Hand-over after the visit to the toy brand

The brand sells first aircraft to children and beginners, and wants a mini quadcopter with four lit propeller guards, built for it under contract at 200,000 a year. The guards are the selling point. They must glow all round, and a child must tell nose from tail at a glance.

What they asked for:
- It fits a box insert 195 mm square and 50 mm high, and weighs no more than 95 g ready to fly.
- Their battery approval covers one 3.7 V lithium cell and an average flying power of 15.5 W. A charge should give 0.12 h, about 7 minutes.
- At 3.7 V, full thrust is at least 1.2 times the weight.
- The battery comes out without tools and charges on their existing USB lead, which ends in two blades, each 0.5 by 2 mm and 3.5 mm long, 2.0 mm apart.
- It obeys their 2.4 GHz two-stick handset out to 40 m.
- It will hit walls and fall from table height, 0.75 m, onto hard floors, and should fly again.
- A child or parent changes a propeller by hand.
- It is flown indoors and in dry, still air. Hair and fingers will come near it. It must pass EN 71-1 and EN IEC 62115.

The cost aim is US$10 ex works, without the handset.

The maker moulds and assembles electric toys. Its toolroom builds moulds that open straight, without slides. The final assembly line has screwdrivers and hand presses; it doesn't solder and has no time for liquid glue.

The designer's answer:

**1. What hovering costs**

The pieces add up to 89 g, and leads and the board's components bring that to about 90 g, so each rotor lifts 22.5 g, or 0.22 N. Two rings must fit side by side in 195 mm, which leaves room for a 63 mm propeller. Its ideal power is 0.22^1.5 / √(2 × 1.2 × 0.00312) = 1.2 W. With a small propeller a little over half as good as the ideal, that is 2.14 W at the shaft. At 11,600 rpm the torque is 2.14 / 1,215 = 1.8 mN m.

The energy asked for is 15.5 W × 0.12 h = 1.86 Wh, which points to a 500 mAh cell (1.85 Wh).

**2. Geared rotors, because a cheap motor can't turn a large propeller**

The cost aim rules out four brushless motors with their controllers. A brushed coreless motor of 7 by 20 mm gives 0.5 mN m per ampere through 0.5 ohm.

- Direct drive of the 63 mm propeller takes 1.8 / 0.5 = 3.6 A, and 0.5 × 3.6² = 6.5 W of heat in each motor. A 73 mm propeller, which the width limit would allow, needs still more torque.
- A 40 mm propeller on the motor shaft must turn at 28,600 rpm for the same lift. It takes 3.4 W and 2.2 A, so the four need 4 × (3.4 + 2.5) = 24 W, against 15.5 W allowed.
- One spur stage of 9 to 31 teeth, 3.44 to 1, brings the hover current to about 1.2 A.

With a tenth lost in the gears, each rotor has:

| | Needed | Available |
|---|---|---|
| Hovering, steady | 1.8 mN m, 1.9 at the rear | 0.8 × 3.44 × 0.9 = 2.5 mN m |
| Full throttle on a full cell, 14,400 rpm, in short bursts | 1.8 × (14,400 / 11,600)² = 2.8 mN m | 1.45 × 3.44 × 0.9 = 4.5 mN m at 3 A, reached only at lower speed |

Hovering power is 4 × (2.14 / 0.9 + 1.1 of motor loss) + 4 × 0.3 for the lights = 15.1 W. Leads and switching add 4 × 0.09 × 1.2² = 0.5 W and the board 0.15 W, which makes 15.8 W, 0.3 W over the limit.

**3. Keeping 0.3 mm teeth in mesh in a moulded toy**

Module 0.3 puts the shafts 6.0 mm apart. One ABS moulding, the motor cup, holds both the motor and the rotor's two bronze bushes, so one tool sets that distance. Crush ribs grip motor and bushes and absorb the moulding's scatter. Their grip has to be tested at the can's estimated 75 °C, where ABS creeps; if it slackens, the cup needs a heat-resistant grade.

The wheel is acetal and the pinion nylon, since unlike plastics wear less on each other. Both are pressed on knurls. The shaft is hardened 420 stainless steel, 1.46 mm in 1.5 mm bushes. Its collar takes pushes from above. Lift goes through the wheel's nose and a steel washer into the housing's ceiling, with 0.35 mm of end float. The housing is closed round the gears, which helps to keep hair out.

**4. Motors as feet, battery between them**

The motors hang below the gears, so their tubes serve as the four feet. This leaves free height under the body. A battery above the board would raise the canopy by the module's 10 mm, to about 54.5 mm, over the 50 mm limit. Underneath, the height stays 44.5 mm, and the lowest part of the bay is 8.4 mm off the ground.

The module slides out to the rear on a finger latch. Its socket takes the charging lead's blades, and the aircraft's header has the same blades. Rails on the lid refuse the bay if the module is upside down.

**5. Guards that glow without weighing half the aircraft**

A solid clear ring as a light guide has about 49 mm² of section over 239 mm. In polycarbonate that is 14 g a ring, or 56 g of the 95 g. I make each ring hollow: a trough in the frame and a screwed-on cover of translucent PP, 0.8 mm thick. Inside, a flexible strip carries 22 LEDs that face outward, 15° apart, with its gap toward the body. Blue in front and red behind tell nose from tail.

Each ring is 82 mm across and 9.5 mm high. The blade tips run about 3.6 mm inside it, level with its top edge.

**6. One frame for everything that must stay aligned**

Deck, board tray, four troughs, spokes and gear housings are one moulding in clear, frosted polycarbonate. Separate arms would add joints and screws where a crash bends most. Walls are 0.9 mm. Ribs under the deck, 1 mm thick, carry each ring's moment into the tray and across to its neighbour.

A fall from the table brings 0.09 × 9.81 × 0.75 = 0.66 J. It lands on a foot, a rim, a propeller's hub or the canopy's crown. The power button lies 0.35 mm below the crown around it, so that the crown takes the blow.

**7. Propellers that hold in flight and come off by hand**

Each of the four-blade PP propellers is pushed on a 1.4 mm knurl, which bites over 2 mm of its bore. The grip is estimated at 25 N, against 0.35 N of lift at full throttle. Diagonal rotors turn the same way, so that speeding up one diagonal yaws the aircraft. This needs two hands of propeller.

**8. Wires kept clear of the rotors**

Motor leads climb a duct in the tube, run inside the inner spoke, cross the ring in a tunnel and rise through a well that passes their plug. The lights' leads leave by a notch in the cover. All end in plugs, and the battery leads are soldered to the board beforehand, so the final line doesn't solder.

The board sits on silicone grommets, which keep vibration from the gyro. It limits each motor to 3 A and all four to 9 A, under the cell's 10 A protection, and stops all four if one stays blocked for 0.3 s. The antenna is a quarter-wave wire.

**Making**

- Frame: injection-moulded polycarbonate, in an easy-flowing grade for its thin walls. Canopy, cups, battery bay, tray and lid: injection-moulded ABS. Ring covers and propellers: moulded PP. All are shaped for straight-opening moulds.
- Wheel and pinion: moulded acetal and nylon.
- Rotor shaft: cold-headed, knurled, hardened, then ground on the journal.
- Flight board: FR4, with its components soldered on before the final line.
- Antenna: bent wire. Barometer foams: die cut.
- Bought: motors, bushes, washers, light strips, cell, connectors, switch, pressure sensor, grommets and 24 screws.
- One cover and one cup serve all four corners, which saves moulds. At 200,000 aircraft a year each is made 800,000 times, so the number of cavities must be worked out.

**Assembly**

1. Stick the self-adhesive strips into the troughs and fit the covers with two screws each.
2. Press bushes and motor into each cup, then the pinion onto the motor. Press wheel to shaft, drop them in and add the washer.
3. Thread each motor plug up its well and fix the cup with one screw.
4. Fix the battery bay with four long screws, which are also the covers' third screws.
5. Lower the battery header down its shaft, screw in the board and plug in the leads.
6. Screw the canopy on from below and push on the propellers.
7. Slide the battery module in. It reaches the line finished, with its leads soldered, the cell taped into its tray and the lid welded on ultrasonically.

To change a motor, take off propeller, battery, canopy and bay, then its cup. The ring stays shut.

**Check against the brief**

The model below doesn't yet have the grilles, larger cell, larger propellers or charging circuit asked for here, nor do the figures count their weight or the grilles' drag. All hold up its release, the circuit only if the lead proves unsafe.

| Target | Verdict |
|---|---|
| 195 × 195 × 50 mm | Met as drawn: 175 × 175 × 44.5 mm. Propellers of 73 mm would fill the width, 175 + 2 × 10 = 195 mm, so they must stay smaller; grilles and cell may add 5.5 mm of height |
| 95 g | 90 g without the changes above, which leaves them 5 g, under 5 / 8 = 0.63 g a grille; to be weighed with them, and any excess taken off frame and canopy |
| 3.7 V, 15.5 W | One 3.7 V cell: met. Power missed by the sum: 15.8 W at 90 g. At 95 g it would be 4 × (2.3 / 0.9 + 1.2) + 1.2 = 16.2 W before leads and board, and the grilles' drag costs more. The propellers must grow toward 73 mm on a higher gear ratio, where 95 g takes 2.3 × 63 / 73 = 2.0 W a rotor; their blades, gears and rings have to be worked out together with the grilles |
| 0.12 h | Missed by the sum: 1.85 / 15.8 = 0.117 h, with no reserve for the low-voltage landing. The battery's own resistance takes another 0.06 × 4.3² = 1.1 W, which leaves about 0.11 h. The cell must grow by at least that loss and the reserve, which has to be measured; module and bay grow with it |
| Thrust 1.2 × weight at 3.7 V | To be tested; estimate 116 g / 90 g = 1.29, but 116 / 95 = 1.22 at 95 g. That leaves 2 g for the grilles' drag, so the larger propellers must be sized for thrust too |
| Tool-free battery, existing lead | Tool-free battery: met. The lead's blades fit; charging to be tested, since the module holds no charger. If the lead doesn't stop at 4.2 V, or can be plugged in reversed, the module needs a charging circuit that guards against both; settle this before the test |
| Handset, 40 m | To be tested, once the brand has given the handset's radio protocol and the board's radio is matched to it |
| Lit all round, nose told from tail | Colours: met. Evenness at the strip's gap, 45° without LEDs, to be tested; it needs more of them if it shows dark |
| Fall of 0.75 m, walls | To be tested; the bare rim yields by the estimate below, and may stay bent |
| Propeller changed by hand | To be tested, new and after many changes: grip may range from 6 to 44 N, and PP creeps. If a child can't manage it or it slips, knurl and bore need closer tolerances |
| EN 71-1, EN IEC 62115 | Missed while fingers and hair can reach the blades; to be tested with the grilles on. The motor cans, near 75 °C by estimate, lie behind open slots: measure the touch temperature, and shield them if it is too high |
| Dry use | Met; the motor tubes are slotted and must stay dry |
| US$10 | Not costed; to be priced with the changes before release. Brushed motors, shared covers and cups and the one-piece frame serve it |

Weak spots, of which I accept only the last:
- The outer rim is the frame's softest place. I estimate 13 MPa per newton there on the bare frame, so 3 N already brings about 39 MPa, about all that ABS bears. The cover must stiffen it, but at 3 N a springy rim would have to give 2 × 0.66 / 3 = 0.44 m to absorb the fall. Walls twice as thick would bear at most 4 × 3 = 12 N and still have to give 0.1 m, so the frame is of polycarbonate, which bends far before it cracks. It too yields, near 60 MPa or 60 / 13 = 4.6 N, so a hard fall may leave the rim bent. The lower grille must therefore also brace it. Falls with the cover on must show that it doesn't crack, and that the blades still turn freely.
- The guards stop side contact, but are open above and have only spokes below. Fingers and hair can reach the blades there, so each guard needs a grille above and below, the upper one removable by hand to change the propeller. Openings must be set by finger and hair tests, and the lost thrust measured.
- Thrust margin shrinks as the cell empties, to an estimated 1.2 at 3.5 V.

design.py (build123d, millimetres) builds the pieces and their assembly, and ends with product, the parts list, where each made piece names the folder of its shop programs. Its other words: bodies: what moves as one, the first standing still; joins: how the copies of a body hold; joints: a tree, each at 0 in the pose drawn; after: joints that move first; holds_by: the pair that keeps a setting, or hand, or load; stops: copies that meet at the end of a range; couples: gears, screws, belts and cables; followers: pushed along until they touch; cables: drawn only; order: each copy with the way it comes from, and how far; show: about six seconds of the product at work; comes_out: pulls right out; limbs: a latch, tab or flap that bends as part of its piece; yearly: how many are made in a year; spec: the ratings, loads, sizes and flows of such a product; drives: what moves each axis; balances: it walks, flies, swims or balances; tolerances: datums, sizes and fits that matter, by piece. Part 1 of 2:

FILE: design.py
"""Mini quadcopter with four lit propeller guards. The nose points to -y, the aircraft's left side to +x."""

import math
from bisect import bisect
from functools import cache
from itertools import accumulate

from build123d import *


# ---- Layout ----
ROTOR_AT = 46.5  # half the side of the rotor square
SPOKE_STEP = 120
# Each rotor: side in x, side in y, bearing of its inner spoke, bearing of a blade
ROTORS = {"front left": (1, -1, 150, 43), "front right": (-1, -1, 30, 39), "rear right": (-1, 1, 330, 40), "rear left": (1, 1, 210, 49)}
WALL = 0.9
DRAFT = 1
LEAN = math.tan(math.radians(DRAFT))
LEAD_IN = 0.3
PRESS, MOTOR_PRESS, BUSH_PRESS = 0.05, 0.09, 0.08  # interference of a plug, and of the motor and a bush on their crush ribs
KNURL_PRESS = 0.07  # interference of the rotor shaft's knurls in wheel and propeller
BORE_BAND, BUSH_SEAT_BAND, KNURL_BAND = 0.031, 0.055, 0.023  # plus or minus, on the diameters of these press fits
SLIP = 0.1  # play on each side of a moulded spigot

# ---- Tapping screws and their bosses ----
SCREW_D, SCREW_L, LONG_SCREW_L = 1.4, 6, 8
HEAD_D, HEAD_H = 2.7, 1.16
PILOT_D, CLEAR_D, BOSS_D, HEAD_ROOM = 1.1, 1.6, 2.8, 3.2
FRAME_PILOT_D = 1.18  # wider, since polycarbonate cracks round a tight screw
PILOT_DEPTH, RING_PILOT_DEPTH = 4.8, 5.7
BOARD_SCREW_L, COLLAR_D, COLLAR_T = 4, 4.5, 0.3

# ---- Guard rings ----
RING_OUT, RING_IN = 41, 35
RING_FOOT, SEAM_Z, RING_TOP = 22.5, 27, 32
DECK_UNDER = SEAM_Z - WALL
TROUGH_R = DECK_UNDER - RING_FOOT
COVER_R, COVER_WALL, COVER_FLARE, RIDGE_R = RING_TOP - SEAM_Z, 0.8, 0.5, 1
RING_SCREW_R, RING_SCREW_TURN = 38.3, 9  # beside each spoke
RING_SEAT_Z, RECESS_W = 23.9, 3.8
RING_PAD_Z, RING_PAD_W = RING_SEAT_Z + WALL, 6
KEY_L, SOCKET_TOP = 4, 26.5  # the key on a cover's first boss, and the cheeks that take the bosses
COVER_IN = RING_IN - 0.15  # the cover's inner wall passes the light strip by 0.3
NOTCH_W, NOTCH_H = 2.2, 1.2  # lets the strip's leads out under the canopy
PLUG_WAY_AT, PLUG_WAY = 42.7, (2.8, 4.4)  # a well that passes a motor's plug through the deck
WELL_END, WELL_HALF = PLUG_WAY_AT + PLUG_WAY[0] / 2 + WALL, PLUG_WAY[1] / 2 + WALL
CROSS_RIBS, SIDE_RIB_Y, RIB_T = (-36.5, 40.5), 12, 1  # ribs under the deck, from ring to ring and from ring to tray

# ---- Light strips ----
STRIP_R, STRIP_T, STRIP_H, STRIP_GAP = 36.1, 0.2, 3, 8
STRIP_Z = RING_PAD_Z + 0.1 + STRIP_H / 2
LED_COUNT, LED_STEP, LED_SIZE = 22, 15, (0.6, 1.6, 1.2)

# ---- Spokes: half sections as (across, above the seam) ----
SPOKE_Z = 24.3  # their seam, at the ring
SPOKE_BACK = [(1.7, 0.3), (1.6, 1.6), (0.7, 2.5)]
SPOKE_SKIRT = [(1.5, -2.5), (1.7, -0.3)]
WIRE_WAY = [(0.8, 0.3), (0.75, 1.2), (0.35, 1.6)]
SPOKE_END = RING_IN + 0.5
SEAM_DROP = 1.3  # the inner spoke's seam sinks toward the ring, so that the frame's half is deepest where it is bent most
LEAD_CLIPS, WAY_RISE = (19.5, 23.5), (25, 30.5, 33.8)  # where the cup's wire way grips the leads; where its floor starts to rise, meets the seam and levels out
WAY_FLOOR_Z, TONGUE_W = RING_FOOT + SLIP, 1.4  # the underside and the width of the cup's tongue

# ---- Pods: x runs along the inner spoke ----
COLLAR_R, COLLAR_FOOT, POD_SEAM, POD_TOP, POD_ROUND = 8, 17, 21.5, 27.3, 2.2
LOBE_AT, LOBE_R, LOBE_TOP = 13, 3.4, 24.5
RAMP_AT = LOBE_AT + LOBE_R + 0.2
TUBE_R, SLOT_W, SLOT_TOP = 4.45, 2.2, 13
MOTOR_POD_R, MOTOR_POD_TOP = TUBE_R + POD_SEAM * LEAN, POD_TOP - 0.1
SLEEVE_R, SLEEVE_FOOT = 2.55, 4
DUCT_W, DUCT_END = 1.6, 10.4  # the motor leads climb here
POST_D, POST_Z = 3.1, 20.2  # the cup's screw post meets the housing's boss here, above the leads
SHAFT_HOLE_D = 1.9

# ---- Drive: a 720 coreless motor and one spur stage ----
MOTOR_D, MOTOR_L, MOTOR_Z, MOTOR_SHAFT_D, MOTOR_SHAFT_L = 7, 20, 2.5, 1, 3.3
MOTOR_TOP, MOTOR_KNURL_D, MOTOR_KNURL_TEETH, CRUSH_RIB_D = MOTOR_Z + MOTOR_L, 1.08, 10, 1
MODULE, PINION_TEETH, WHEEL_TEETH, SHIFT, BACKLASH, PRESSURE_ANGLE = 0.3, 9, 31, 0.4, 0.06, 20
ADDENDUM, DEDENDUM = 0.95, 1.25  # contact ratio 1.34, and still over 1 with the centres 0.1 too far apart
MOTOR_AT = MODULE * (PINION_TEETH + WHEEL_TEETH) / 2
RATIO = WHEEL_TEETH / PINION_TEETH
PINION_Z, PINION_W = 23, 2.8
WHEEL_W, WHEEL_HUB_D, WHEEL_NOSE_D, WHEEL_HUB_L, WHEEL_RISE = 2, 3.4, 2.8, 2.9, 0.4
BUSH_BORE, BUSH_D, BUSH_L = 1.5, 3, 2
BUSH_Z = (14.5, 20.4)
BUSH_SEAT_D, BUSH_RIB_D = BUSH_D + 0.06, 0.3  # a seat clears its bush, which four crush ribs hold
JOURNAL_D, SHAFT_COLLAR_D, SHAFT_COLLAR_T, SEAT_D, KNURL_D = 1.46, 2.5, 0.5, 1.6, 1.4
SHAFT_FOOT, SHAFT_Z, SHAFT_TOP = 14, BUSH_Z[1] + BUSH_L, 35.3
WHEEL_Z = SHAFT_Z + SHAFT_COLLAR_T
WASHER_BORE, WASHER_D, WASHER_T = 1.5, 3.5, 0.25  # under the housing's ceiling it leaves the rotor 0.35 of end float

# ---- Propellers ----
HUB_D, HUB_Z, HUB_TOP, BLADES = 6, 28, 38, 4
HUB_GRIP, HUB_PLAY = 2, 0.04  # the knurl bites this length, above a slip guide: about 25 N on and off
# Blade stations: radius; leading edge (ahead, z); trailing edge (ahead, z); thickness; camber
BLADE = [(2.1, 1.8, 32.8, -1.8, 29.2, 1.2, 0.1), (7.3, 4.5, 33.7, -4.5, 28.6, 1, 0.2), (10.3, 4.3, 33.5, -6.1, 28.3, 0.9, 0.3),
         (30.8, 3, 31.8, -3.1, 29.9, 0.8, 0.2), (31.4, 2.4, 31.6, -2.6, 30.1, 0.75, 0.15)]
BLADE_EDGE = 0.5

# ---- Canopy: rows of y, half width, height above the rim, fullness ----
SKIN = 1
HULL = [(-41.3, 3.5, 1.8, 3), (-40.5, 6.5, 3.1, 3), (-38.5, 8.8, 4.6, 3), (-35, 10.6, 6, 3.2), (-30, 13.6, 7.3, 3.6), (-25, 17.2, 8.4, 3.8),
        (-20, 21.4, 9.6, 3.4), (-15, 24.8, 11, 2.7), (-9, 26.7, 12.8, 2.2), (0, 27.2, 14.9, 1.9), (9, 26.7, 16, 1.8), (15, 24.2, 16.4, 2),
        (20, 20, 16.5, 2.5), (25, 16, 16.6, 3.1), (30, 13.1, 16.6, 3.7), (35, 11, 16.6, 4), (40, 9.6, 16.5, 4.2), (43.5, 8.8, 15.8, 4.2),
        (45.4, 8, 12, 4), (46.3, 6.8, 7, 3.5), (46.8, 5.2, 2.5, 3)]
# The cockpit bulge blends into the hull and runs out behind the button: rows of y, half width at its foot, rise
COCKPIT, COCKPIT_BLEND = [(-20, 10, 2), (-15, 11, 2.2), (-9, 11.5, 2), (0, 12, 1.4), (9, 12, 1), (16, 10, 0.5), (24, 8, 0)], 5
# A narrow crest runs from the button to the tail: rows of y, half width, rise
CREST = [(13, 4, 0), (19, 3.8, 0.6), (24, 3.6, 0.9), (38, 3.4, 0.9), (41, 3.4, 0)]
RING_GAP = 0.15
SHOULDER_AT, SHOULDER_W, SHOULDER_RISE = 0.3, 6, 0.5  # a light crease runs along each shoulder, this share of the way over the hull
# The power button is a tab of the canopy, cut free by a keyhole slit; its face lies 0.35 under the crown and slopes with it
BUTTON_Y, BUTTON_D, BUTTON_TOP, BUTTON_SLOPE, BUTTON_T = 9.5, 8, 43.65, 3.5, 1.15
SLIT_W, NECK_W, NECK_ROOT = 0.45, 4.2, 15.5
STEM_Y, STEM_W, STEM_GAP = 7.2, 2.6, 0.2
TOWER_Y, TOWER_TOP = 36, 36
CANOPY_SCREWS = [(22, 0, SEAM_Z), (-22, 0, SEAM_Z), (0, -32, SEAM_Z), (0, TOWER_Y, TOWER_TOP)]
CANOPY_PILOTS = (5.6, 5.6, 5.6, 7.2)

# ---- Flight board and its tray ----
BOARD_W, BOARD_L, BOARD_T, BOARD_CORNER, BOARD_Z = 32, 36, 0.8, 4, 26.4
BOARD_TOP = BOARD_Z + BOARD_T
TRAY_GAP, TRAY_WINDOWS = 0.5, [(0, -5, 18, 18), (5, 13, 6, 7), (-5, 13, 6, 7)]  # x, y, width, length
ANVIL_D, ANVIL_GAP, ANVIL_RIB_TOP = 2.2, 0.15, 25.3  # a post under the switch, on which the board lands when the button is pressed hard
GROMMET_D, GROMMET_WAIST, GROMMET_BORE, GROMMET_LIP, GROMMET_SQUEEZE = 5.6, 4, 3, 0.8, 0.12
POST_SHOULDER, POST_TOP = BOARD_Z - GROMMET_LIP + GROMMET_SQUEEZE, BOARD_TOP + GROMMET_LIP - GROMMET_SQUEEZE
BOARD_SCREW_X, BOARD_SCREW_Y = 12.8, 11
MOTOR_SOCKET_AT, LIGHT_SOCKET_AT = (7.6, 14.4), (13.2, 4.8)
SOCKET_SIZE, PLUG_SIZE, PLUG_Z, PIN_PITCH = (4.25, 3.2, 4.2), (3.2, 2, 3.95), 1.75, 1.25  # Molex PicoBlade, two poles, 5.7 high when mated
MOTOR_SOCKET_SIZE, MOTOR_PLUG_SIZE, MOTOR_PLUG_Z, MOTOR_PITCH = (4.2, 4.5, 1.4), (3.2, 3.7, 1.2), 0.35, 1.2  # Molex Pico-EZmate, two poles
SWITCH_W, SWITCH_H, PLUNGER_D, PLUNGER_TOP, SWITCH_TRAVEL = 4.5, 3, 2.5, 7, 0.25  # TL3305C tact switch
STEM_FOOT = BOARD_TOP + PLUNGER_TOP + STEM_GAP
BUTTON_SWING = math.degrees(math.atan((STEM_GAP + SWITCH_TRAVEL) / (NECK_ROOT - STEM_Y)))
BARO_AT, BARO_SIZE = (-7.8, 4.2), (2, 2.5, 1)  # Bosch BMP280
FOAM_SIZE, FOAM_WINDOW, FOAM_CORNER, FOAM_FRAME_T, FOAM_T = (5.4, 5.9), (2.4, 2.9), 0.6, 1.5, 3
SUPPLY_AT, ANTENNA_AT = (1.6, -13.4), (3.8, 14.4)
ANTENNA_D, ANTENNA_RISE, ANTENNA_BEND, ANTENNA_RUN = 0.6, 11, 2, 16.5  # a quarter wave at 2.4 GHz

# ---- Battery module and its bay ----
CELL_W, CELL_L, CELL_T, CELL_Y, CELL_SEAL = 25, 40, 7.5, -12, 3.5  # 752540 pouch
CELL_STOP_Y = CELL_Y + CELL_SEAL - 0.3
PACK_HALF, PACK_NOSE_HALF, PACK_NOSE, PACK_SHOULDER, PACK_END = 13.8, 7.9, -18.5, -12.6, 30.3
PACK_Z, PACK_TOP, CASE_WALL, TONGUE_T = 12.25, 22.3, 1, 1.1  # the cell may swell by 0.6
PACK_FLOOR, LID_Z = PACK_Z + CASE_WALL, PACK_TOP - WALL
RIDGE_W, RIDGE_H = 0.5, 0.3  # the energy director of the ultrasonic weld
RAIL_HALF, RAIL_FROM = 14.6, -11.5  # rails on the lid, which are too wide for the bay if the module is upside down
ENTRY_L, ENTRY_H = 1.2, 0.7  # lead-ins of module and bay
LATCH_W, LATCH_T, LATCH_END, BARB_Y, BARB_L, BARB_H, BARB_W, LATCH_LIFT = 10.5, 1.4, 48.5, 42.9, 2.8, 1.1, 5, 6.5
PAD_Y, PAD_H, BARB_PLAY, CHEEK_X, CHEEK_T = 46.8, 3, 0.3, 7.1, 1.25
BAY_GAP, BAY_FLOOR, BAY_TOP, BAY_MOUTH, BAY_TAIL = 0.25, 12.2, 21.1, 27, 45.7
BAY_WALL, KEEL_Y, KEEL_H = 1.1, 16, 2.8
EAR_Z = BAY_TOP - CASE_WALL
JACK_W, JACK_L, JACK_H, JACK_FLANGE, POLE_PITCH, BLADE_SIZE = 6.4, 5, 4.5, 8.4, 2, (0.5, 3.5, 2)  # two-pole blade connector, 2.0 mm pitch
POLE_Z = PACK_FLOOR + JACK_H / 2
HEADER_Y, HEADER_L, HEADER_TOP = PACK_NOSE - 0.05, 3.6, 22.3
SUPPLY_LEAD_Y = HEADER_Y - 2.6
LIGHT_LEAD_D, MOTOR_LEAD_D, SUPPLY_D = 0.55, 0.65, 1.2  # 30, 28 and 24 AWG

ON_FLOOR = (Align.CENTER, Align.CENTER, Align.MIN)
CORNERS = [rotor[:2] for rotor in ROTORS.values()]


# ---- Places ----
def pod_place(name):
    """A rotor's axis, with x along its inner spoke."""
    sx, sy, bearing, _ = ROTORS[name]
    return Location((sx * ROTOR_AT, sy * ROTOR_AT, 0), (0, 0, bearing))


def hand(name):
    """1 for a rotor that turns anticlockwise from above."""
    return ROTORS[name][0] * ROTORS[name][1]


def cover_place(name):
    return pod_place(name) * Rot(0, 0, hand(name) * RING_SCREW_TURN)


def ring_screw_places(name):
    """A ring's three screws; the first also carries the battery bay."""
    return [cover_place(name) * Rot(0, 0, k * SPOKE_STEP) * Pos(RING_SCREW_R, 0, 0) for k in range(3)]


def mirrored(x, y):
    return [(sx * x, sy * y) for sx, sy in CORNERS]


# ---- Features that many pieces share ----
def peg(d, z0, z1, x=0, y=0):
    """A round feature, d across at z0, that narrows by the draft toward z1."""
    return Solid.make_cone(d / 2, d / 2 - abs(z1 - z0) * LEAN, abs(z1 - z0), Plane((x, y, z0), x_dir=(0, 1, 0), z_dir=(0, 0, z1 - z0)))


def stub(d, z0, z1, x=0, y=0):
    """The same, d across at its narrow end z0."""
    return peg(d + 2 * abs(z1 - z0) * LEAN, z1, z0, x, y)


def bore(d, z0, z1, x=0, y=0, lead=LEAD_IN):
    """A straight hole from its mouth at z0, with a lead-in."""
    way = math.copysign(1, z1 - z0)
    with BuildPart(mode=Mode.PRIVATE) as hole:
        with BuildSketch(Plane.XZ):
            Polygon((0, z0), (d / 2 + lead, z0), (d / 2, z0 + way * lead), (d / 2, z1), (0, z1), align=None)
        revolve(axis=Axis.Z)
    return hole.part.moved(Pos(x, y))


def cap(r, z0, z1, edge, x=0):
    """A drafted round boss, of radius r at z0, with a rounded edge at z1."""
    with BuildPart(mode=Mode.PRIVATE) as boss:
        add(peg(2 * r, z0, z1, x))
        fillet(boss.edges().filter_by(GeomType.CIRCLE).sort_by(Axis.Z)[-1 if z1 > z0 else 0], edge)
    return boss.part


def lobe(r, z0, z1, edge):
    """The screw lobe: a drafted oval that runs from inside the motor's pod out round the screw."""
    with BuildPart(mode=Mode.PRIVATE) as oval:
        with BuildSketch(Plane.XY.offset(z0)):
            with Locations((LOBE_AT - 2.5, 0)):
                SlotCenterToCenter(5, 2 * r)
        extrude(amount=z1 - z0, taper=DRAFT)
        fillet(oval.edges().group_by(Axis.Z)[-1 if z1 > z0 else 0], edge)
    return oval.part


def drafted(half, z0, z1, corner=0):
    """A prism on an outline that is symmetric about x = 0; it narrows by the draft from z0 to z1."""
    with BuildPart(mode=Mode.PRIVATE) as prism:
        with BuildSketch(Plane.XY.offset(z0)) as plan:
            Polygon(*half, *[(-x, y) for x, y in reversed(half)], align=None)
            if corner:
                fillet(plan.vertices(), corner)
        extrude(amount=z1 - z0, dir=(0, 0, 1), taper=DRAFT)
    return prism.part


def rib(x0, x1, width, z0, z1):
    """A straight rib along x that narrows by the draft from z0 to z1."""
    inset = abs(z1 - z0) * LEAN
    return Solid.make_loft([Wire.make_polygon([(x0 + k, k - width / 2, z), (x1 - k, k - width / 2, z), (x1 - k, width / 2 - k, z), (x0 + k, width / 2 - k, z)])
                            for z, k in ((z0, 0), (z1, inset))], ruled=True)


def wedge(half, y, z, run, rise):
    """What a lead-in takes off an edge that lies along x at y, z: run along y, and rise along z."""
    corners = [(y - run, z - 2 * rise), (y - run, z + 2 * rise), (y + 2 * run, z - rise), (y + 2 * run, z - 2 * rise)]
    return Solid.extrude(Face(Wire.make_polygon([(-half, *corner) for corner in corners])), (2 * half, 0, 0))


def beam(half, stations, end_lean=0):
    """A spoke along x: its half section, carried through stations (x, z of the seam)."""
    section = [*half, *[(-y, z) for y, z in reversed(half)]]
    leans = [end_lean, *[0] * (len(stations) - 2), -end_lean]
    return Solid.make_loft([Wire.make_polygon([(x + lean * v, y, z + v) for y, v in section]) for (x, z), lean in zip(stations, leans)], ruled=True)


def on_ramp(x, start):
    """The station at x on a spoke's seam, which is level up to start and then rises to the ring."""
    return x, POD_SEAM + (SPOKE_Z - POD_SEAM) * (x - start) / (RING_IN - start)


def inner_stations(x0, x1):
    return [(x0, POD_SEAM), on_ramp(RAMP_AT, RAMP_AT), on_ramp(x1, RAMP_AT)]


def under(half):
    return [(y, -z) for y, z in reversed(half)]


def on_seam(x):
    """The point at x on the seam between the inner spoke's halves."""
    return x, on_ramp(x, RAMP_AT)[1] - SEAM_DROP * (x - RAMP_AT) / (RING_IN - RAMP_AT)


def inner_spoke(end, side):
    """The inner spoke's upper half (side 1) or lower half (side -1), solid."""
    with BuildPart(mode=Mode.PRIVATE) as half:
        add(beam(under(SPOKE_BACK) + SPOKE_BACK, inner_stations(LOBE_AT + 2, end)))
        with BuildSketch(Plane.XZ):
            Polygon((0, POD_SEAM), on_seam(RAMP_AT), on_seam(RING_OUT), (RING_OUT, POD_SEAM + side * COLLAR_R), (0, POD_SEAM + side * COLLAR_R), align=None)
        extrude(amount=LOBE_R, both=True, mode=Mode.INTERSECT)
    return half.part


def tray_outline(grow):
    """Half the board's outline, grown all round."""
    x, y, cut = BOARD_W / 2 + grow, BOARD_L / 2 + grow, BOARD_CORNER + grow * (2 - math.sqrt(2))
    return [(x - cut, -y), (x, cut - y), (x, y - cut), (x - cut, y)]


def header_outline(grow):
    """Half the outline of the shaft down which the battery header goes."""
    return [(JACK_FLANGE / 2 + 0.35 + grow, HEADER_Y - HEADER_L - 0.35 - grow), (JACK_FLANGE / 2 + 0.35 + grow, HEADER_Y + 0.4)]


def pack_outline(grow, end, nose=None):
    """Half the battery's outline, grown at the sides and the nose."""
    nose, slant = PACK_NOSE - grow if nose is None else nose, grow * math.tan(math.radians(22.5))
    return [(PACK_NOSE_HALF + slant, nose), (PACK_HALF + grow, PACK_SHOULDER - slant), (PACK_HALF + grow, end)]


# ---- Frame ----
def trough():
    """A ring's trough, solid to the middle of its wall."""
    return cap(RING_OUT - WALL / 2, SEAM_Z, RING_FOOT + WALL / 2, TROUGH_R - WALL / 2)


def deck_rib(start, end):
    """A rib under the deck from one point of the plan to another, as deep as the rings."""
    way = Vector(*end) - Vector(*start)
    return Plane((*start, 0), x_dir=way) * rib(0, way.length, RIB_T, DECK_UNDER + WALL / 2, RING_FOOT)


@cache
def guard():
    """One corner of the frame about its rotor: ring trough, three spokes and the gear housing."""
    bend_at = RING_OUT - TROUGH_R
    with BuildPart() as corner:
        with BuildSketch(Plane.XZ):
            with BuildLine():
                Polyline((RING_OUT - WALL, DECK_UNDER), (RING_OUT - WALL, SEAM_Z), (RING_OUT, SEAM_Z), (RING_OUT, DECK_UNDER))
                RadiusArc((RING_OUT, DECK_UNDER), (bend_at, RING_FOOT), TROUGH_R)
                Polyline((bend_at, RING_FOOT), (RING_IN + 0.1, RING_FOOT), (RING_IN, SPOKE_Z), (RING_IN + 0.1, SEAM_Z), (STRIP_R - 0.07, SEAM_Z),
                         (STRIP_R, RING_FOOT + WALL), (bend_at, RING_FOOT + WALL))
                RadiusArc((bend_at, RING_FOOT + WALL), (RING_OUT - WALL, DECK_UNDER), WALL - TROUGH_R)
            make_face()
        revolve(axis=Axis.Z)
        # Outer spokes, cored from below and cleared for the motor cup
        spoke = beam(SPOKE_SKIRT + SPOKE_BACK, [on_ramp(x, COLLAR_R) for x in (COLLAR_R - 0.7, SPOKE_END)])
        spoke -= beam([(0.85, -3), *WIRE_WAY], [on_ramp(x, COLLAR_R) for x in (COLLAR_R + 1.1, RING_IN - 0.5)], 2 * LEAN)
        spoke -= stub(2 * COLLAR_R + 0.2, POD_SEAM, COLLAR_FOOT)
        add([spoke.rotate(Axis.Z, turn) for turn in (SPOKE_STEP, -SPOKE_STEP)])
        add(inner_spoke(SPOKE_END, 1))
        # The inner spoke's wire way crosses the trough in a tunnel that is open below, so that a drive comes out with the ring left shut
        add(beam([(1.85, -1.7), (1.7, 1.7), (0.8, 2.55)], [(x, SPOKE_Z) for x in (SPOKE_END + 0.1, RING_OUT)])
            & trough())
        # The well for the motor's plug is a strap of the ring's full depth round that tunnel
        well = rib(RING_OUT - TROUGH_R - 0.6, WELL_END + 0.05, 2 * WELL_HALF + 0.1, DECK_UNDER + WALL / 2, RING_FOOT)
        add(well - rib(RING_OUT - 1.3, WELL_END - WALL + 0.05, PLUG_WAY[1] + 0.15, RING_FOOT, DECK_UNDER + WALL / 2) - trough())
        # Housing over wheel, pinion and screw lobe
        for wall, mode in ((0, Mode.ADD), (WALL, Mode.SUBTRACT)):
            add([cap(COLLAR_R - wall, POD_SEAM, POD_TOP - wall, POD_ROUND - wall), cap(MOTOR_POD_R - wall, POD_SEAM, MOTOR_POD_TOP - wall, POD_ROUND - wall, MOTOR_AT),
                 lobe(LOBE_R - wall, POD_SEAM, LOBE_TOP - wall, 1.1 - wall)], mode=mode)
        add(beam([(0.82, -2.2), *WIRE_WAY], [*inner_stations(LOBE_AT + 1.6, RING_IN), (RING_OUT + 0.5, SPOKE_Z)]), mode=Mode.SUBTRACT)
        add(bore(SHAFT_HOLE_D, POD_TOP - WALL, POD_TOP), mode=Mode.SUBTRACT)
        # Two ribs keep the motor down
        keeper = rib(2.7, MOTOR_POD_R, WALL, POD_TOP, MOTOR_TOP + 2 * SLIP) & cap(MOTOR_POD_R - WALL / 2, POD_SEAM, MOTOR_POD_TOP - WALL / 2, POD_ROUND - WALL / 2)
        add([keeper.rotate(Axis.Z, turn).moved(Pos(MOTOR_AT, 0)) for turn in (75, -75)])
        # Boss for the cup's screw
        add(stub(BOSS_D, POST_Z, LOBE_TOP - 0.5, LOBE_AT))
        add(bore(FRAME_PILOT_D, POST_Z, LOBE_TOP - WALL, LOBE_AT, lead=0.2), mode=Mode.SUBTRACT)
    return corner.part


def ring_pad():
    """The trough's floor, raised over a screw head; x is radial from the screw."""
    with BuildPart(mode=Mode.PRIVATE) as pad:
        with BuildSketch(Plane.XZ):
            Polygon((RING_IN + 0.5, RING_FOOT + 0.4), (RING_OUT - 2.4, RING_FOOT + 0.5), (RING_OUT - 1.1, RING_SEAT_Z), (RING_OUT - 0.7, RING_PAD_Z),
                    (RING_IN + 0.5, RING_PAD_Z), align=None)
        extrude(amount=RING_PAD_W / 2, both=True)
    return pad.part.moved(Pos(-RING_SCREW_R, 0))


def head_notch():
    """The recess for that head, open to the outside."""
    with BuildPart(mode=Mode.PRIVATE) as notch:
        with BuildSketch(Plane.XY.offset(RING_SEAT_Z)):
            with Locations((2, 0)):
                SlotCenterToCenter(4, RECESS_W)
        extrude(amount=RING_FOOT - RING_SEAT_Z - 0.1)
    return notch.part


def boss_cheeks(width):
    """Two cheeks on a pad, with a lead-in, which take a cover's boss of this width between them; x is radial from the screw."""
    cheek = rib(RING_SCREW_R - 1, RING_OUT, WALL, RING_PAD_Z - 0.3, SOCKET_TOP)
    cheek = cheek.chamfer(LEAD_IN, None, [cheek.edges().group_by(Axis.Z)[-1].sort_by(Axis.Y)[0]]).moved(Pos(0, (width + WALL) / 2 + SLIP))
    return [(side & trough()).moved(Pos(-RING_SCREW_R, 0)) for side in (cheek, cheek.mirror(Plane.XZ))]


@cache
def seated_guard():
    """An anticlockwise rotor's guard with the seats of its three screws"""
    seats = [Rot(0, 0, RING_SCREW_TURN + k * SPOKE_STEP) * Pos(RING_SCREW_R, 0) for k in range(3)]
    with BuildPart() as corner:
        add([guard(), *[ring_pad().moved(seat) for seat in seats]])
        # Only the first pair of cheeks takes the cover's key, so that the cover goes on one way
        add([cheek.moved(seat) for seat, width in zip(seats, (KEY_L - 0.1, BOSS_D, BOSS_D)) for cheek in boss_cheeks(width)])
        add([tool.moved(seat) for seat in seats for tool in (head_notch(), bore(CLEAR_D, RING_SEAT_Z, RING_PAD_Z, lead=0.15))], mode=Mode.SUBTRACT)
    return corner.part


@cache
def make_frame():
    guards = {1: seated_guard(), -1: seated_guard().mirror(Plane.XZ)}
    posts = mirrored(BOARD_SCREW_X, BOARD_SCREW_Y)
    with BuildPart() as frame:
        # Deck, to the canopy's outline
        with BuildSketch(Plane.XY.offset(DECK_UNDER)):
            with BuildLine():
                sides = [Spline(*[(side * half, y) for y, half, _, _ in eased(HULL, HULL_SECTIONS)]) for side in (1, -1)]
                for end in (0, 1):
                    Line(sides[0] @ end, sides[1] @ end)
            make_face()
            with Locations(*mirrored(ROTOR_AT, ROTOR_AT)):
                Circle(RING_OUT - WALL / 2, mode=Mode.SUBTRACT)
            # Ways for the motors' plugs
            with Locations(*[pod_place(name) * Pos(PLUG_WAY_AT, 0) for name in ROTORS]):
                RectangleRounded(PLUG_WAY[0] - 0.1, PLUG_WAY[1] - 0.1, 0.6, mode=Mode.SUBTRACT)
        extrude(amount=WALL)
        # Ribs carry each ring's moment into the tray and across to its neighbour
        well = pod_place("rear left") * Pos(WELL_END - RIB_T / 2, 0)
        near, far = sorted((tuple((well * Pos(0, side * (WELL_HALF - RIB_T / 2))).position)[:2] for side in (1, -1)), key=lambda p: p[1])
        side_wall, end_wall = BOARD_W / 2 + TRAY_GAP + WALL / 2, BOARD_L / 2 + TRAY_GAP + WALL / 2
        to_ring = lambda y: ROTOR_AT - math.sqrt(STRIP_R ** 2 - (ROTOR_AT - abs(y)) ** 2)
        ribs = [deck_rib((-to_ring(y), y), (to_ring(y), y)) for y in CROSS_RIBS]
        ribs += [deck_rib((-far[0], sy * far[1]), (far[0], sy * far[1])) for sy in (1, -1)]
        ribs += [deck_rib((sx * near[0], sy * end_wall), (sx * near[0], sy * near[1])) for sx, sy in CORNERS]
        ribs += [deck_rib((sx * side_wall, sy * SIDE_RIB_Y), (sx * (side_wall + 6), sy * (SIDE_RIB_Y + 7))) for sx, sy in CORNERS]
        add([one - [trough().moved(pod_place(name)) for name in ROTORS] for one in ribs])
        # Tray for the board, with its posts
        add([drafted(tray_outline(TRAY_GAP + WALL + 0.1), SEAM_Z, RING_FOOT), drafted(header_outline(WALL), SEAM_Z, RING_FOOT)])
        add(drafted(tray_outline(TRAY_GAP + 0.1), SEAM_Z, RING_FOOT + WALL), mode=Mode.SUBTRACT)
        # The battery header, on the board's leads, goes down a shaft in the tray's front wall, and its blades through a slot
        add(drafted(header_outline(0), SEAM_Z, RING_FOOT), mode=Mode.SUBTRACT)
        with BuildSketch(Plane.XY.offset(RING_FOOT)):
            for x, y, width, length in TRAY_WINDOWS:
                with Locations((x, y)):
                    RectangleRounded(width, length, 2)
            with Locations((0, HEADER_Y)):
                Rectangle(2 * POLE_PITCH, 2 * BLADE_SIZE[1], align=(Align.CENTER, Align.MIN))
        extrude(amount=WALL, mode=Mode.SUBTRACT)
        # The anvil under the switch stands on two ribs
        add([rib(-side_wall, side_wall, TONGUE_T, RING_FOOT + 0.5, ANVIL_RIB_TOP).moved(Pos(0, STEM_Y)),
             rib(STEM_Y, end_wall, TONGUE_T, RING_FOOT + 0.5, ANVIL_RIB_TOP - 0.4).rotate(Axis.Z, 90), peg(ANVIL_D, RING_FOOT + 0.5, BOARD_Z - ANVIL_GAP, 0, STEM_Y)])
        # Each post reaches through its grommet, so that the screw seats on it; four ribs make the shoulder
        post = stub(GROMMET_BORE - SLIP, POST_TOP, RING_FOOT + 0.5)
        post = post.chamfer(0.15, None, [post.edges().filter_by(GeomType.CIRCLE).sort_by(Axis.Z)[-1]])
        post += [rib(-GROMMET_D / 2, GROMMET_D / 2, TONGUE_T, RING_FOOT + 0.5, POST_SHOULDER).rotate(Axis.Z, turn) for turn in (45, -45)]
        add([post.moved(Pos(x, y)) for x, y in posts])
        add([bore(FRAME_PILOT_D, POST_TOP, POST_TOP - PILOT_DEPTH, x, y, 0.15) for x, y in posts], mode=Mode.SUBTRACT)
        # Hollow tower under the tail, and a socket for each of the canopy's bosses
        add([stub(HEAD_ROOM + 2 * WALL, TOWER_TOP, DECK_UNDER, 0, TOWER_Y), *[peg(HEAD_ROOM + 2 * WALL, z, z + 1, x, y) for x, y, z in CANOPY_SCREWS]])
        add(stub(HEAD_ROOM, TOWER_TOP - WALL, DECK_UNDER, 0, TOWER_Y), mode=Mode.SUBTRACT)
        add([hole for x, y, z in CANOPY_SCREWS for hole in (bore(BOSS_D + 2 * SLIP, z + 1, z, x, y), bore(CLEAR_D, z - WALL, z, x, y, 0.15))], mode=Mode.SUBTRACT)
        add([guards[hand(name)].moved(pod_place(name)) for name in ROTORS])
    return frame.part


def ring_arch(wall, foot=SEAM_Z):
    """The ring cover's solid section, or what lies wall inside it."""
    inside = COVER_IN + wall
    with BuildPart(mode=Mode.PRIVATE) as ring:
        with BuildSketch(Plane.XZ) as section:
            with Locations((RING_OUT - COVER_R, SEAM_Z)):
                Circle(COVER_R - wall)
            Polygon((inside, foot), (RING_OUT + 1, foot), (RING_OUT + 1, RING_TOP + 1), (inside + COVER_FLARE, RING_TOP + 1), align=None, mode=Mode.INTERSECT)
            fillet(section.vertices().sort_by(Axis.Y)[-1], RIDGE_R - wall / 2)
        revolve(axis=Axis.Z)
    return ring.part


def lead_notches():
    return [rib(RING_OUT - 1.6, RING_OUT + 1, NOTCH_W, SEAM_Z, SEAM_Z + NOTCH_H).rotate(Axis.Z, side * RING_SCREW_TURN) for side in (1, -1)]


@cache
def make_ring_cover():
    with BuildPart() as cover:
        add(ring_arch(0))
        add(ring_arch(COVER_WALL), mode=Mode.SUBTRACT)
        # A lead-in on the inner rim, toward the strip
        chamfer(cover.edges().filter_by(GeomType.CIRCLE).group_by(Axis.Z)[0].sort_by(SortBy.RADIUS)[1], 0.25)
        # Three screw bosses, tied to both walls; the outer ties centre the cover in its trough before its rim reaches the strip
        guide = rib(RING_SCREW_R, RING_OUT - WALL - SLIP, 1.1, SEAM_Z, RING_PAD_Z + LEAD_IN)
        guide = guide.chamfer(0.55, None, [guide.edges().group_by(Axis.Z)[0].sort_by(Axis.X)[-1]])
        ties = [rib(COVER_IN, RING_SCREW_R, 2.2, RING_TOP, STRIP_Z + STRIP_H / 2 + 0.3), rib(RING_SCREW_R, RING_OUT, 1.4, RING_TOP, SEAM_Z), guide]
        inside = ring_arch(COVER_WALL / 2, RING_PAD_Z - 0.5)
        with PolarLocations(0, 3):
            add((stub(BOSS_D, RING_PAD_Z, RING_TOP, RING_SCREW_R) + ties) & inside)
        # The key on the first boss
        add(rib(-KEY_L / 2 - 0.05, KEY_L / 2 + 0.05, 1.1, RING_TOP, RING_PAD_Z + LEAD_IN).rotate(Axis.Z, 90).moved(Pos(RING_SCREW_R, 0)) & inside)
        with PolarLocations(0, 3):
            add(bore(PILOT_D, RING_PAD_Z, RING_PAD_Z + RING_PILOT_DEPTH, RING_SCREW_R, lead=0.2), mode=Mode.SUBTRACT)
        # A notch for the strip's leads on either side of a boss, so that one cover fits all rings
        add(lead_notches(), mode=Mode.SUBTRACT)
    return cover.part


# ---- Motor cup ----
def motor_bore():
    foot, flare = MOTOR_D / 2 + 0.03, (SHAFT_Z - MOTOR_Z) * math.tan(math.radians(0.55))
    return Solid.make_cone(foot, foot + flare, SHAFT_Z - MOTOR_Z, Plane((MOTOR_AT, 0, MOTOR_Z)))


def tube_slots():
    return rib(-TUBE_R - 2, TUBE_R + 2, SLOT_W + 0.2, 0, SLOT_TOP).rotate(Axis.Z, 90).moved(Pos(MOTOR_AT, 0))


def lead_nib(x, y, z0, z1, side):
    """An upright nib with a lead-in, whose crest lies at y and whose root lies toward side."""
    nib = Solid.make_cylinder(0.4, z1 - z0, Plane((x, y + side * 0.4, z0)))
    return nib.chamfer(0.2, None, [nib.edges().filter_by(GeomType.CIRCLE).sort_by(Axis.Z)[-1]])


def bush_ribs(z0, z1):
    """The four crush ribs of a bush's seat, with a lead-in at its mouth z0."""
    crush = Solid.make_cylinder(BUSH_RIB_D / 2, abs(z1 - z0), Plane(((BUSH_D - BUSH_PRESS + BUSH_RIB_D) / 2, 0, min(z0, z1))))
    crush = crush.chamfer(0.12, None, [crush.edges().filter_by(GeomType.CIRCLE).sort_by(Axis.Z)[0 if z1 > z0 else -1]])
    return [crush.rotate(Axis.Z, turn) for turn in (45, 135, -135, -45)]


@cache
def make_motor_cup():
    floor, sleeve_top = COLLAR_FOOT + WALL, SHAFT_Z - 0.2
    with BuildPart() as cup:
        # Collar, screw lobe and the inner spoke's lower half
        add([cap(COLLAR_R, POD_SEAM, COLLAR_FOOT, 0.6), lobe(LOBE_R, POD_SEAM, COLLAR_FOOT, 0.6)])
        add(inner_spoke(RING_IN - 0.2, -1))
        add([cap(COLLAR_R - WALL, POD_SEAM, floor, 0.2), lobe(LOBE_R - WALL, POD_SEAM, floor, 0.2)], mode=Mode.SUBTRACT)
        add(beam([*under(WIRE_WAY), (0.81, 0.3)], [*inner_stations(LOBE_AT + 1.6, WAY_RISE[0]), (WAY_RISE[1], on_seam(WAY_RISE[1])[1] + WIRE_WAY[-1][1] + 0.05)]), mode=Mode.SUBTRACT)
        # Pairs of nibs grip the leads in the wire way
        add([lead_nib(x, side * (MOTOR_LEAD_D - 0.02), on_ramp(x, RAMP_AT)[1] - 1.5, on_seam(x)[1] - 0.05, side) for x in LEAD_CLIPS for side in (1, -1)])
        # Its tongue floors the ring's tunnel and the well, and keeps the leads off the battery
        with BuildSketch(Plane.XZ):
            Polygon(on_seam(WAY_RISE[1]), (WAY_RISE[2], WAY_FLOOR_Z), (RING_OUT, WAY_FLOOR_Z), (RING_OUT, WAY_FLOOR_Z + WALL), (WAY_RISE[2], WAY_FLOOR_Z + WALL), align=None)
        extrude(amount=TONGUE_W / 2, both=True)
        with BuildSketch(Plane.XY.offset(WAY_FLOOR_Z)):
            with Locations((RING_OUT - 0.8, 0)):
                Rectangle(WELL_END - WALL - RING_OUT + 0.55, PLUG_WAY[1] - 0.4, align=(Align.MIN, Align.CENTER))
        extrude(amount=WALL)
        # Motor tube, wire duct and the shaft's sleeve
        add(stub(2 * TUBE_R, 0, floor, MOTOR_AT))
        chamfer(cup.edges().filter_by(GeomType.CIRCLE).sort_by(Axis.Z)[0], 0.4)
        add(stub(2 * TUBE_R + 2 * floor * LEAN, floor, POD_SEAM, MOTOR_AT) - cap(COLLAR_R - WALL / 2, POD_SEAM, floor, 0.1))
        add(peg(2 * TUBE_R + 2 * floor * LEAN - 0.1, floor, POD_SEAM, MOTOR_AT))
        add(rib(MOTOR_AT, DUCT_END + WALL + 0.3, DUCT_W + 2 * WALL + 0.6, COLLAR_FOOT + 0.3, 1))
        add(stub(2 * SLEEVE_R, SLEEVE_FOOT, floor))
        add(peg(2 * SLEEVE_R, floor, sleeve_top))
        add(drafted([(2.7, 0.3), (3.7, 3.4)], COLLAR_FOOT + 0.3, SLEEVE_FOOT).rotate(Axis.Z, -90))
        # Motor bore: the can stands on a shoulder, gripped over its length by four straight crush ribs, which keep it centred in the drafted bore
        add(motor_bore(), mode=Mode.SUBTRACT)
        add(stub(MOTOR_D - 1.6, MOTOR_Z - WALL, MOTOR_Z, MOTOR_AT), mode=Mode.SUBTRACT)
        add(stub(MOTOR_D, MOTOR_Z - WALL, 0, MOTOR_AT), mode=Mode.SUBTRACT)
        crush = Solid.make_cylinder(CRUSH_RIB_D / 2, POD_SEAM - MOTOR_Z, Plane(((MOTOR_D - MOTOR_PRESS + CRUSH_RIB_D) / 2, 0, MOTOR_Z)))
        crush = crush.chamfer(LEAD_IN, None, [crush.edges().filter_by(GeomType.CIRCLE).sort_by(Axis.Z)[-1]])
        add([crush.rotate(Axis.Z, turn).moved(Pos(MOTOR_AT, 0)) for turn in (50, 130, -130, -50)])
        add(rib(MOTOR_AT, DUCT_END + 0.4, DUCT_W + 0.6, POD_SEAM, 0), mode=Mode.SUBTRACT)
        add(lobe(LOBE_R - WALL, POD_SEAM, floor, 0.2), mode=Mode.SUBTRACT)
        # The screw's post parts the leads, and a nib on each side holds them down beside it while the cup is closed
        add(stub(POST_D, POST_Z, COLLAR_FOOT + 0.5, LOBE_AT))
        add([lead_nib(LOBE_AT, side * (POST_D / 2 + MOTOR_LEAD_D), COLLAR_FOOT + 0.5, POST_Z + 0.3, side) for side in (1, -1)])
        # The slots let the tube spring
        add(tube_slots(), mode=Mode.SUBTRACT)
        # Seats for the two bushes; the upper one's shoulder takes a push on the shaft
        add(stub(BUSH_D + 0.1, BUSH_Z[0] - 0.2, SLEEVE_FOOT), mode=Mode.SUBTRACT)
        add(bore(BUSH_SEAT_D, BUSH_Z[0] - 0.2, BUSH_Z[0] + BUSH_L, lead=0.02), mode=Mode.SUBTRACT)
        add(bore(BUSH_SEAT_D, sleeve_top, BUSH_Z[1], lead=0.2), mode=Mode.SUBTRACT)
        add([*bush_ribs(BUSH_Z[0] - 0.2, BUSH_Z[0] + BUSH_L), *bush_ribs(sleeve_top - 0.2, BUSH_Z[1])])
        add(peg(BUSH_BORE + 0.6, BUSH_Z[1], BUSH_Z[0] + BUSH_L), mode=Mode.SUBTRACT)
        # Three ribs centre the cup in its housing
        edge = COLLAR_R - WALL
        spigot = rib(edge - 1.3, edge - SLIP, WALL + 0.1, POD_SEAM, POD_SEAM + 1.2)
        spigot = spigot.chamfer(LEAD_IN, None, [spigot.edges().group_by(Axis.Z)[-1].sort_by(Axis.X)[-1]])
        spigot += rib(edge - 1.4, edge + 0.4, WALL + 0.3, floor, POD_SEAM)
        add([spigot.rotate(Axis.Z, turn) for turn in (85, 180, -85)])
        add(bore(CLEAR_D, COLLAR_FOOT, POST_Z, LOBE_AT, lead=0.15), mode=Mode.SUBTRACT)
    return cup.part


# ---- Drive ----
def gear_outline(teeth, shift, thinning=0.0):
    """Involute teeth of a slightly shortened addendum; the first points along x."""
    angle, pitch = math.radians(PRESSURE_ANGLE), MODULE * teeth / 2
    base, tip, root = pitch * math.cos(angle), pitch + MODULE * (ADDENDUM + shift), pitch - MODULE * (DEDENDUM - shift)
    thick = MODULE * (math.pi / 2 + 2 * shift * math.tan(angle)) - thinning
    involute = lambda a: math.tan(a) - a
    half = lambda r: thick / (2 * pitch) + involute(angle) - involute(math.acos(min(base / r, 1)))
    at = lambda r, a: Vector(r * math.cos(a), r * math.sin(a))
    foot = max(base, root + 0.05)
    radii, step = [foot + (tip - foot) * k / 4 for k in range(5)], 2 * math.pi / teeth
    edges = []
    for a in (k * step for k in range(teeth)):
        edges += [Edge.make_line(at(root, a - half(foot)), at(foot, a - half(foot))),
                  Edge.make_spline([at(r, a - half(r)) for r in radii]),
                  Edge.make_three_point_arc(at(tip, a - half(tip)), at(tip, a), at(tip, a + half(tip))),
                  Edge.make_spline([at(r, a + half(r)) for r in reversed(radii)]),
                  Edge.make_line(at(foot, a + half(foot)), at(root, a + half(foot))),
                  Edge.make_three_point_arc(at(root, a + half(foot)), at(root, a + step / 2), at(root, a + step - half(foot)))]
    return Face(Wire(edges))


@cache
def make_wheel():
    with BuildPart() as wheel:
        extrude(gear_outline(WHEEL_TEETH, -SHIFT, BACKLASH).moved(Pos(0, 0, WHEEL_RISE)), amount=WHEEL_W, dir=(0, 0, 1))
        # The teeth are chamfered at the end that slides into mesh
        with Locations((0, 0, WHEEL_RISE)):
            start = MODULE * (WHEEL_TEETH / 2 - 1)
            Cone(start, start + WHEEL_W, WHEEL_W, align=ON_FLOOR, mode=Mode.INTERSECT)
        # The hub stops on the shaft's collar, and its nose runs on the thrust washer
        Cylinder(WHEEL_HUB_D / 2, WHEEL_RISE + WHEEL_W, align=ON_FLOOR)
        Cylinder(WHEEL_NOSE_D / 2, WHEEL_HUB_L, align=ON_FLOOR)
        add(bore(SEAT_D - KNURL_PRESS, 0, WHEEL_HUB_L, lead=0.15), mode=Mode.SUBTRACT)
    return wheel.part


@cache
def make_pinion():
    with BuildPart() as pinion:
        extrude(gear_outline(PINION_TEETH, SHIFT), amount=PINION_W, dir=(0, 0, 1))
        add(bore(MOTOR_SHAFT_D - 0.01, 0, PINION_W, lead=0.2), mode=Mode.SUBTRACT)
    return pinion.part


JOURNAL_L, SEAT_END, SHAFT_L = SHAFT_Z - SHAFT_FOOT, SHAFT_COLLAR_T + WHEEL_HUB_L - 0.4, SHAFT_TOP - SHAFT_Z
SHAFT_PROFILE = [(0, -JOURNAL_L), (JOURNAL_D / 2 - 0.15, -JOURNAL_L), (JOURNAL_D / 2, LEAD_IN - JOURNAL_L), (JOURNAL_D / 2, 0), (SHAFT_COLLAR_D / 2, 0),
                 (SHAFT_COLLAR_D / 2, SHAFT_COLLAR_T), (SEAT_D / 2, SHAFT_COLLAR_T), (SEAT_D / 2, SEAT_END), (KNURL_D / 2, SEAT_END + LEAD_IN),
                 (KNURL_D / 2, SHAFT_L - LEAD_IN), (KNURL_D / 2 - 0.15, SHAFT_L), (0, SHAFT_L)]


@cache
def make_rotor_shaft():
    """The collar stands on the upper bush and carries the wheel, which passes freely over the thinner end. Seat and tip are knurled, and drawn at the knurls' crests"""
    with BuildPart() as shaft:
        with BuildSketch(Plane.XZ):
            Polygon(*SHAFT_PROFILE, align=None)
        revolve(axis=Axis.Z)
    return shaft.part


# ---- Propellers ----
def blade_arcs(station, turning):
    """The back and the face of a blade at one station, each as three points from leading to trailing edge."""
    r, lead_y, lead_z, trail_y, trail_z, thick, camber = station
    stretch = math.hypot(1, (lead_z - trail_z) / (lead_y - trail_y))
    return [[Vector(r, turning * lead_y, lead_z + side * BLADE_EDGE * stretch / 2),
             Vector(r, turning * (lead_y + trail_y) / 2, (lead_z + trail_z) / 2 + camber + side * thick * stretch / 2),
             Vector(r, turning * trail_y, trail_z + side * BLADE_EDGE * stretch / 2)] for side in (1, -1)]

def blade(turning):
    sections = []
    for back, face in (blade_arcs(station, turning) for station in BLADE):
        sections.append(Wire([Edge.make_spline(back), Edge.make_line(back[2], face[2]), Edge.make_spline(face[::-1]), Edge.make_line(face[0], back[0])]))
    return Solid.make_loft(sections, ruled=True)


def hub():
    with BuildPart(mode=Mode.PRIVATE) as spinner:
        with BuildSketch(Plane.XZ):
            with BuildLine():
                r = HUB_D / 2 - 0.1
                Polyline((0, HUB_TOP), (0, HUB_Z), (HUB_D / 2, HUB_Z), (r, HUB_TOP - r))
                RadiusArc((r, HUB_TOP - r), (0, HUB_TOP), -r)
            make_face()
        revolve(axis=Axis.Z)
    return spinner.part


def propeller(turning):
    with BuildPart() as prop:
        add(hub())
        with PolarLocations(0, BLADES):
            add(blade(turning))
        # Guide and grip for the shaft, whose end sets the propeller's height
        add([bore(KNURL_D + HUB_PLAY, HUB_Z, SHAFT_TOP - HUB_GRIP), bore(KNURL_D - KNURL_PRESS, SHAFT_TOP - HUB_GRIP, SHAFT_TOP, lead=0.05)], mode=Mode.SUBTRACT)
    return prop.part


@cache
def make_propeller_a():
    """Clockwise from above."""
    return propeller(-1)


@cache
def make_propeller_b():
    """Anticlockwise from above."""
    return propeller(1)


# ---- Canopy ----
HULL_SECTIONS, ARCH_POINTS = 56, 50


def eased(rows, count):
    """Rows at even steps, on curves that pass through the given ones and never overshoot them."""
    steps = [math.dist(a[:3], b[:3]) for a, b in zip(rows, rows[1:])]
    rates = [[(v - u) / h for u, v in zip(a, b)] for a, b, h in zip(rows, rows[1:], steps)]
    slopes = [rates[0], *([2 * p * q / (p + q) if p * q > 0 else 0 for p, q in zip(a, b)] for a, b in zip(rates, rates[1:])), rates[-1]]
    out = []
    for i in range(count):
        s, k = i * sum(steps) / (count - 1), 0
        while k < len(steps) - 1 and s > steps[k]:
            s, k = s - steps[k], k + 1
        t, h = s / steps[k], steps[k]
        out.append([(1 + 2 * t) * (1 - t) ** 2 * a + t * (1 - t) ** 2 * h * p + t * t * (3 - 2 * t) * b + t * t * (t - 1) * h * q
                    for a, b, p, q in zip(rows[k], rows[k + 1], slopes[k], slopes[k + 1])])
    return out


def arch(y, half, z0, z1, fullness):
    """Evenly spaced points over one section, whose feet lean in by three times the draft."""
    turns = [k * math.pi / 400 for k in range(401)]
    rises = [abs(math.sin(t)) ** (2 / fullness) if 0 < k < 400 else 0 for k, t in enumerate(turns)]
    fine = [Vector((half - 3 * LEAN * (z1 - z0) * r) * math.copysign(abs(math.cos(t)) ** (2 / fullness), math.cos(t)), y, z0 + (z1 - z0) * r) for t, r in zip(turns, rises)]
    run = [0, *accumulate((b - a).length for a, b in zip(fine, fine[1:]))]
    spots = [(bisect(run, s := run[-1] * k / ARCH_POINTS) - 1, s) for k in range(1, ARCH_POINTS)]
    return [fine[0], *(fine[i] + (fine[i + 1] - fine[i]) * ((s - run[i]) / (run[i + 1] - run[i])) for i, s in spots), fine[-1]]


def row_at(rows, y):
    """Half width and rise at y, on straight lines between the rows and level beyond their ends."""
    k = min(max(bisect([row[0] for row in rows], y), 1), len(rows) - 1)
    t = min(max((y - rows[k - 1][0]) / (rows[k][0] - rows[k - 1][0]), 0), 1)
    return [a + (b - a) * t for a, b in zip(rows[k - 1][1:], rows[k][1:])]


def relief(x, y):
    """How far cockpit and crest stand above the hull."""
    half, rise = row_at(COCKPIT, y)
    inside = half - math.hypot(x, min(y - COCKPIT[0][0], 0))
    t = min(max(inside / COCKPIT_BLEND, 0), 1)
    cockpit = rise * t * t * (3 - 2 * t) * (1 - 0.2 * (1 - inside / half) ** 2)
    half, rise = row_at(CREST, y)
    return cockpit + rise * max(1 - abs(x) / half, 0) ** 1.3


@cache
def canopy_body(wall=0.0):
    """The hull with its cockpit, crest and creases, or the room that lies wall inside it; both reach below the rim."""
    hull = [arch(y, half, SEAM_Z - 0.3, SEAM_Z + high, n) for y, half, high, n in eased(HULL, HULL_SECTIONS)]
    near = lambda items, k: (items[max(k - 1, 0)], items[min(k + 1, len(items) - 1)])
    inward = lambda net, i, j: (near(net[i], j)[1] - near(net[i], j)[0]).cross(near(net, i)[1][j] - near(net, i)[0][j]).normalized()
    shoulder = round(SHOULDER_AT * ARCH_POINTS)
    crease = lambda i, j: math.sin(math.pi * i / (HULL_SECTIONS - 1)) * max(1 - (hull[i][min(j, ARCH_POINTS - j)] - hull[i][shoulder]).length / SHOULDER_W, 0) ** 2
    arches = [[p - inward(hull, i, j) * (SHOULDER_RISE * crease(i, j)) + Vector(0, 0, relief(p.X, p.Y)) for j, p in enumerate(points)] for i, points in enumerate(hull)]
    breaks = [0, shoulder, ARCH_POINTS // 2, ARCH_POINTS - shoulder, ARCH_POINTS]
    if wall:
        plain = [[p + Vector(0, 0, relief(p.X, p.Y)) for p in points] for points in hull]
        arches = [[plain[i][j] + inward(plain, i, j) * wall for j in range(0, ARCH_POINTS + 1, 2)] for i in range(1, HULL_SECTIONS - 1)]
        for points in (arches[0], arches[-1]):
            points[:] = [Vector(p.X, points[len(points) // 2].Y, p.Z) for p in points]
        breaks = [0, ARCH_POINTS // 2]
    sections = []
    for points in arches:
        closing = [points[-1], *[p - Vector(0, 0, 1.5) for p in (points[-1], points[0])], points[0]]
        curves = [Edge.make_spline(points[a:b + 1], parameters=list(range(b + 1 - a))) for a, b in zip(breaks, breaks[1:])]
        sections.append(Wire([*curves, *(Edge.make_line(a, b) for a, b in zip(closing, closing[1:]))]))
    return Solid.make_loft(sections)


@cache
def ring_clearance():
    """What the canopy leaves free round the four ring covers."""
    with BuildPart() as free:
        with BuildSketch(Plane.XZ):
            with BuildLine():
                centre, r = RING_OUT - COVER_R, COVER_R + RING_GAP
                Polyline((centre, SEAM_Z + r), (centre - 3, SEAM_Z + r), (centre - 3, SEAM_Z - 3), (centre + r, SEAM_Z - 3), (centre + r, SEAM_Z))
                RadiusArc((centre + r, SEAM_Z), (centre, SEAM_Z + r), -r)
            make_face()
        revolve(axis=Axis.Z)
    return [free.part.moved(pod_place(name) * Rot(0, 0, 180)) for name in ROTORS]


@cache
def canopy_fittings():
    """Screw bosses, cored up to the skin against sink marks, and two legs that keep the battery header down"""
    inside = canopy_body(SKIN / 2)
    bosses = [(stub(BOSS_D, z, z + 9, x, y) & inside) - [bore(PILOT_D, z, z + PILOT_DEPTH, x, y, 0.2), peg(PILOT_D, z + PILOT_DEPTH, z + depth, x, y)]
              for (x, y, z), depth in zip(CANOPY_SCREWS, CANOPY_PILOTS)]
    leg = rib(-HEADER_L / 2 + 0.3, HEADER_L / 2 - 0.3, 1.6, BUTTON_TOP - 3, HEADER_TOP + SLIP).rotate(Axis.Z, 90)
    legs = [leg.moved(Pos(side * (JACK_W / 2 - 0.4), HEADER_Y - HEADER_L / 2)) for side in (1, -1)]
    return [*bosses, *[(leg & inside) + leg.split(Plane.XY.offset(SEAM_Z), Keep.BOTTOM) for leg in legs]]


def keyhole(grow, end):
    """The button and its neck in plan, grown all round."""
    with BuildSketch(mode=Mode.PRIVATE) as plan:
        with Locations((0, BUTTON_Y)):
            Circle(BUTTON_D / 2 + grow)
            Rectangle(NECK_W + 2 * grow, end - BUTTON_Y, align=(Align.CENTER, Align.MIN))
        fillet(plan.vertices().filter_by_position(Axis.Y, BUTTON_Y + 1, BUTTON_Y + BUTTON_D / 2), 1 - grow)
    return plan.sketch


@cache
def make_canopy():
    face = Plane(Location((0, BUTTON_Y, BUTTON_TOP), (BUTTON_SLOPE, 0, 0)))
    with BuildPart() as canopy:
        add(canopy_body())
        add(canopy_body(SKIN), mode=Mode.SUBTRACT)
        split(bisect_by=Plane.XY.offset(SEAM_Z))
        add(ring_clearance(), mode=Mode.SUBTRACT)
        add(canopy_fittings())
        # The button is sunk, so that the crown takes a landing on the back
        with BuildSketch(face.offset(-BUTTON_T)):
            Circle((BUTTON_D + SLIT_W) / 2)
        extrude(amount=SKIN / 2 + 0.2)
        with BuildSketch(face):
            Circle((BUTTON_D + SLIT_W) / 2 - 0.1)
        extrude(amount=SKIN, mode=Mode.SUBTRACT)
        # The slit ends round. The neck takes 1.5 N and 25 MPa to bend, so the button clicks at about 3.5 N
        with BuildSketch(Plane.XY.offset(BUTTON_TOP - 3)) as slit:
            add(keyhole(SLIT_W, NECK_ROOT))
            add(keyhole(0, NECK_ROOT + 1), mode=Mode.SUBTRACT)
            fillet(slit.vertices().group_by(Axis.Y)[-1], 0.2)
        extrude(amount=5, mode=Mode.SUBTRACT)
        # Its cross-shaped stem stands clear of the switch, so that no tolerance keeps that pressed
        add([rib(-STEM_W / 2, STEM_W / 2, TONGUE_T + 0.1, BUTTON_TOP - 0.7, STEM_FOOT).rotate(Axis.Z, turn).moved(Pos(0, STEM_Y)) for turn in (0, 90)])
    return canopy.part


# ---- Battery bay and module ----
def ear_places():
    return [ring_screw_places(name)[0].position for name in ROTORS]
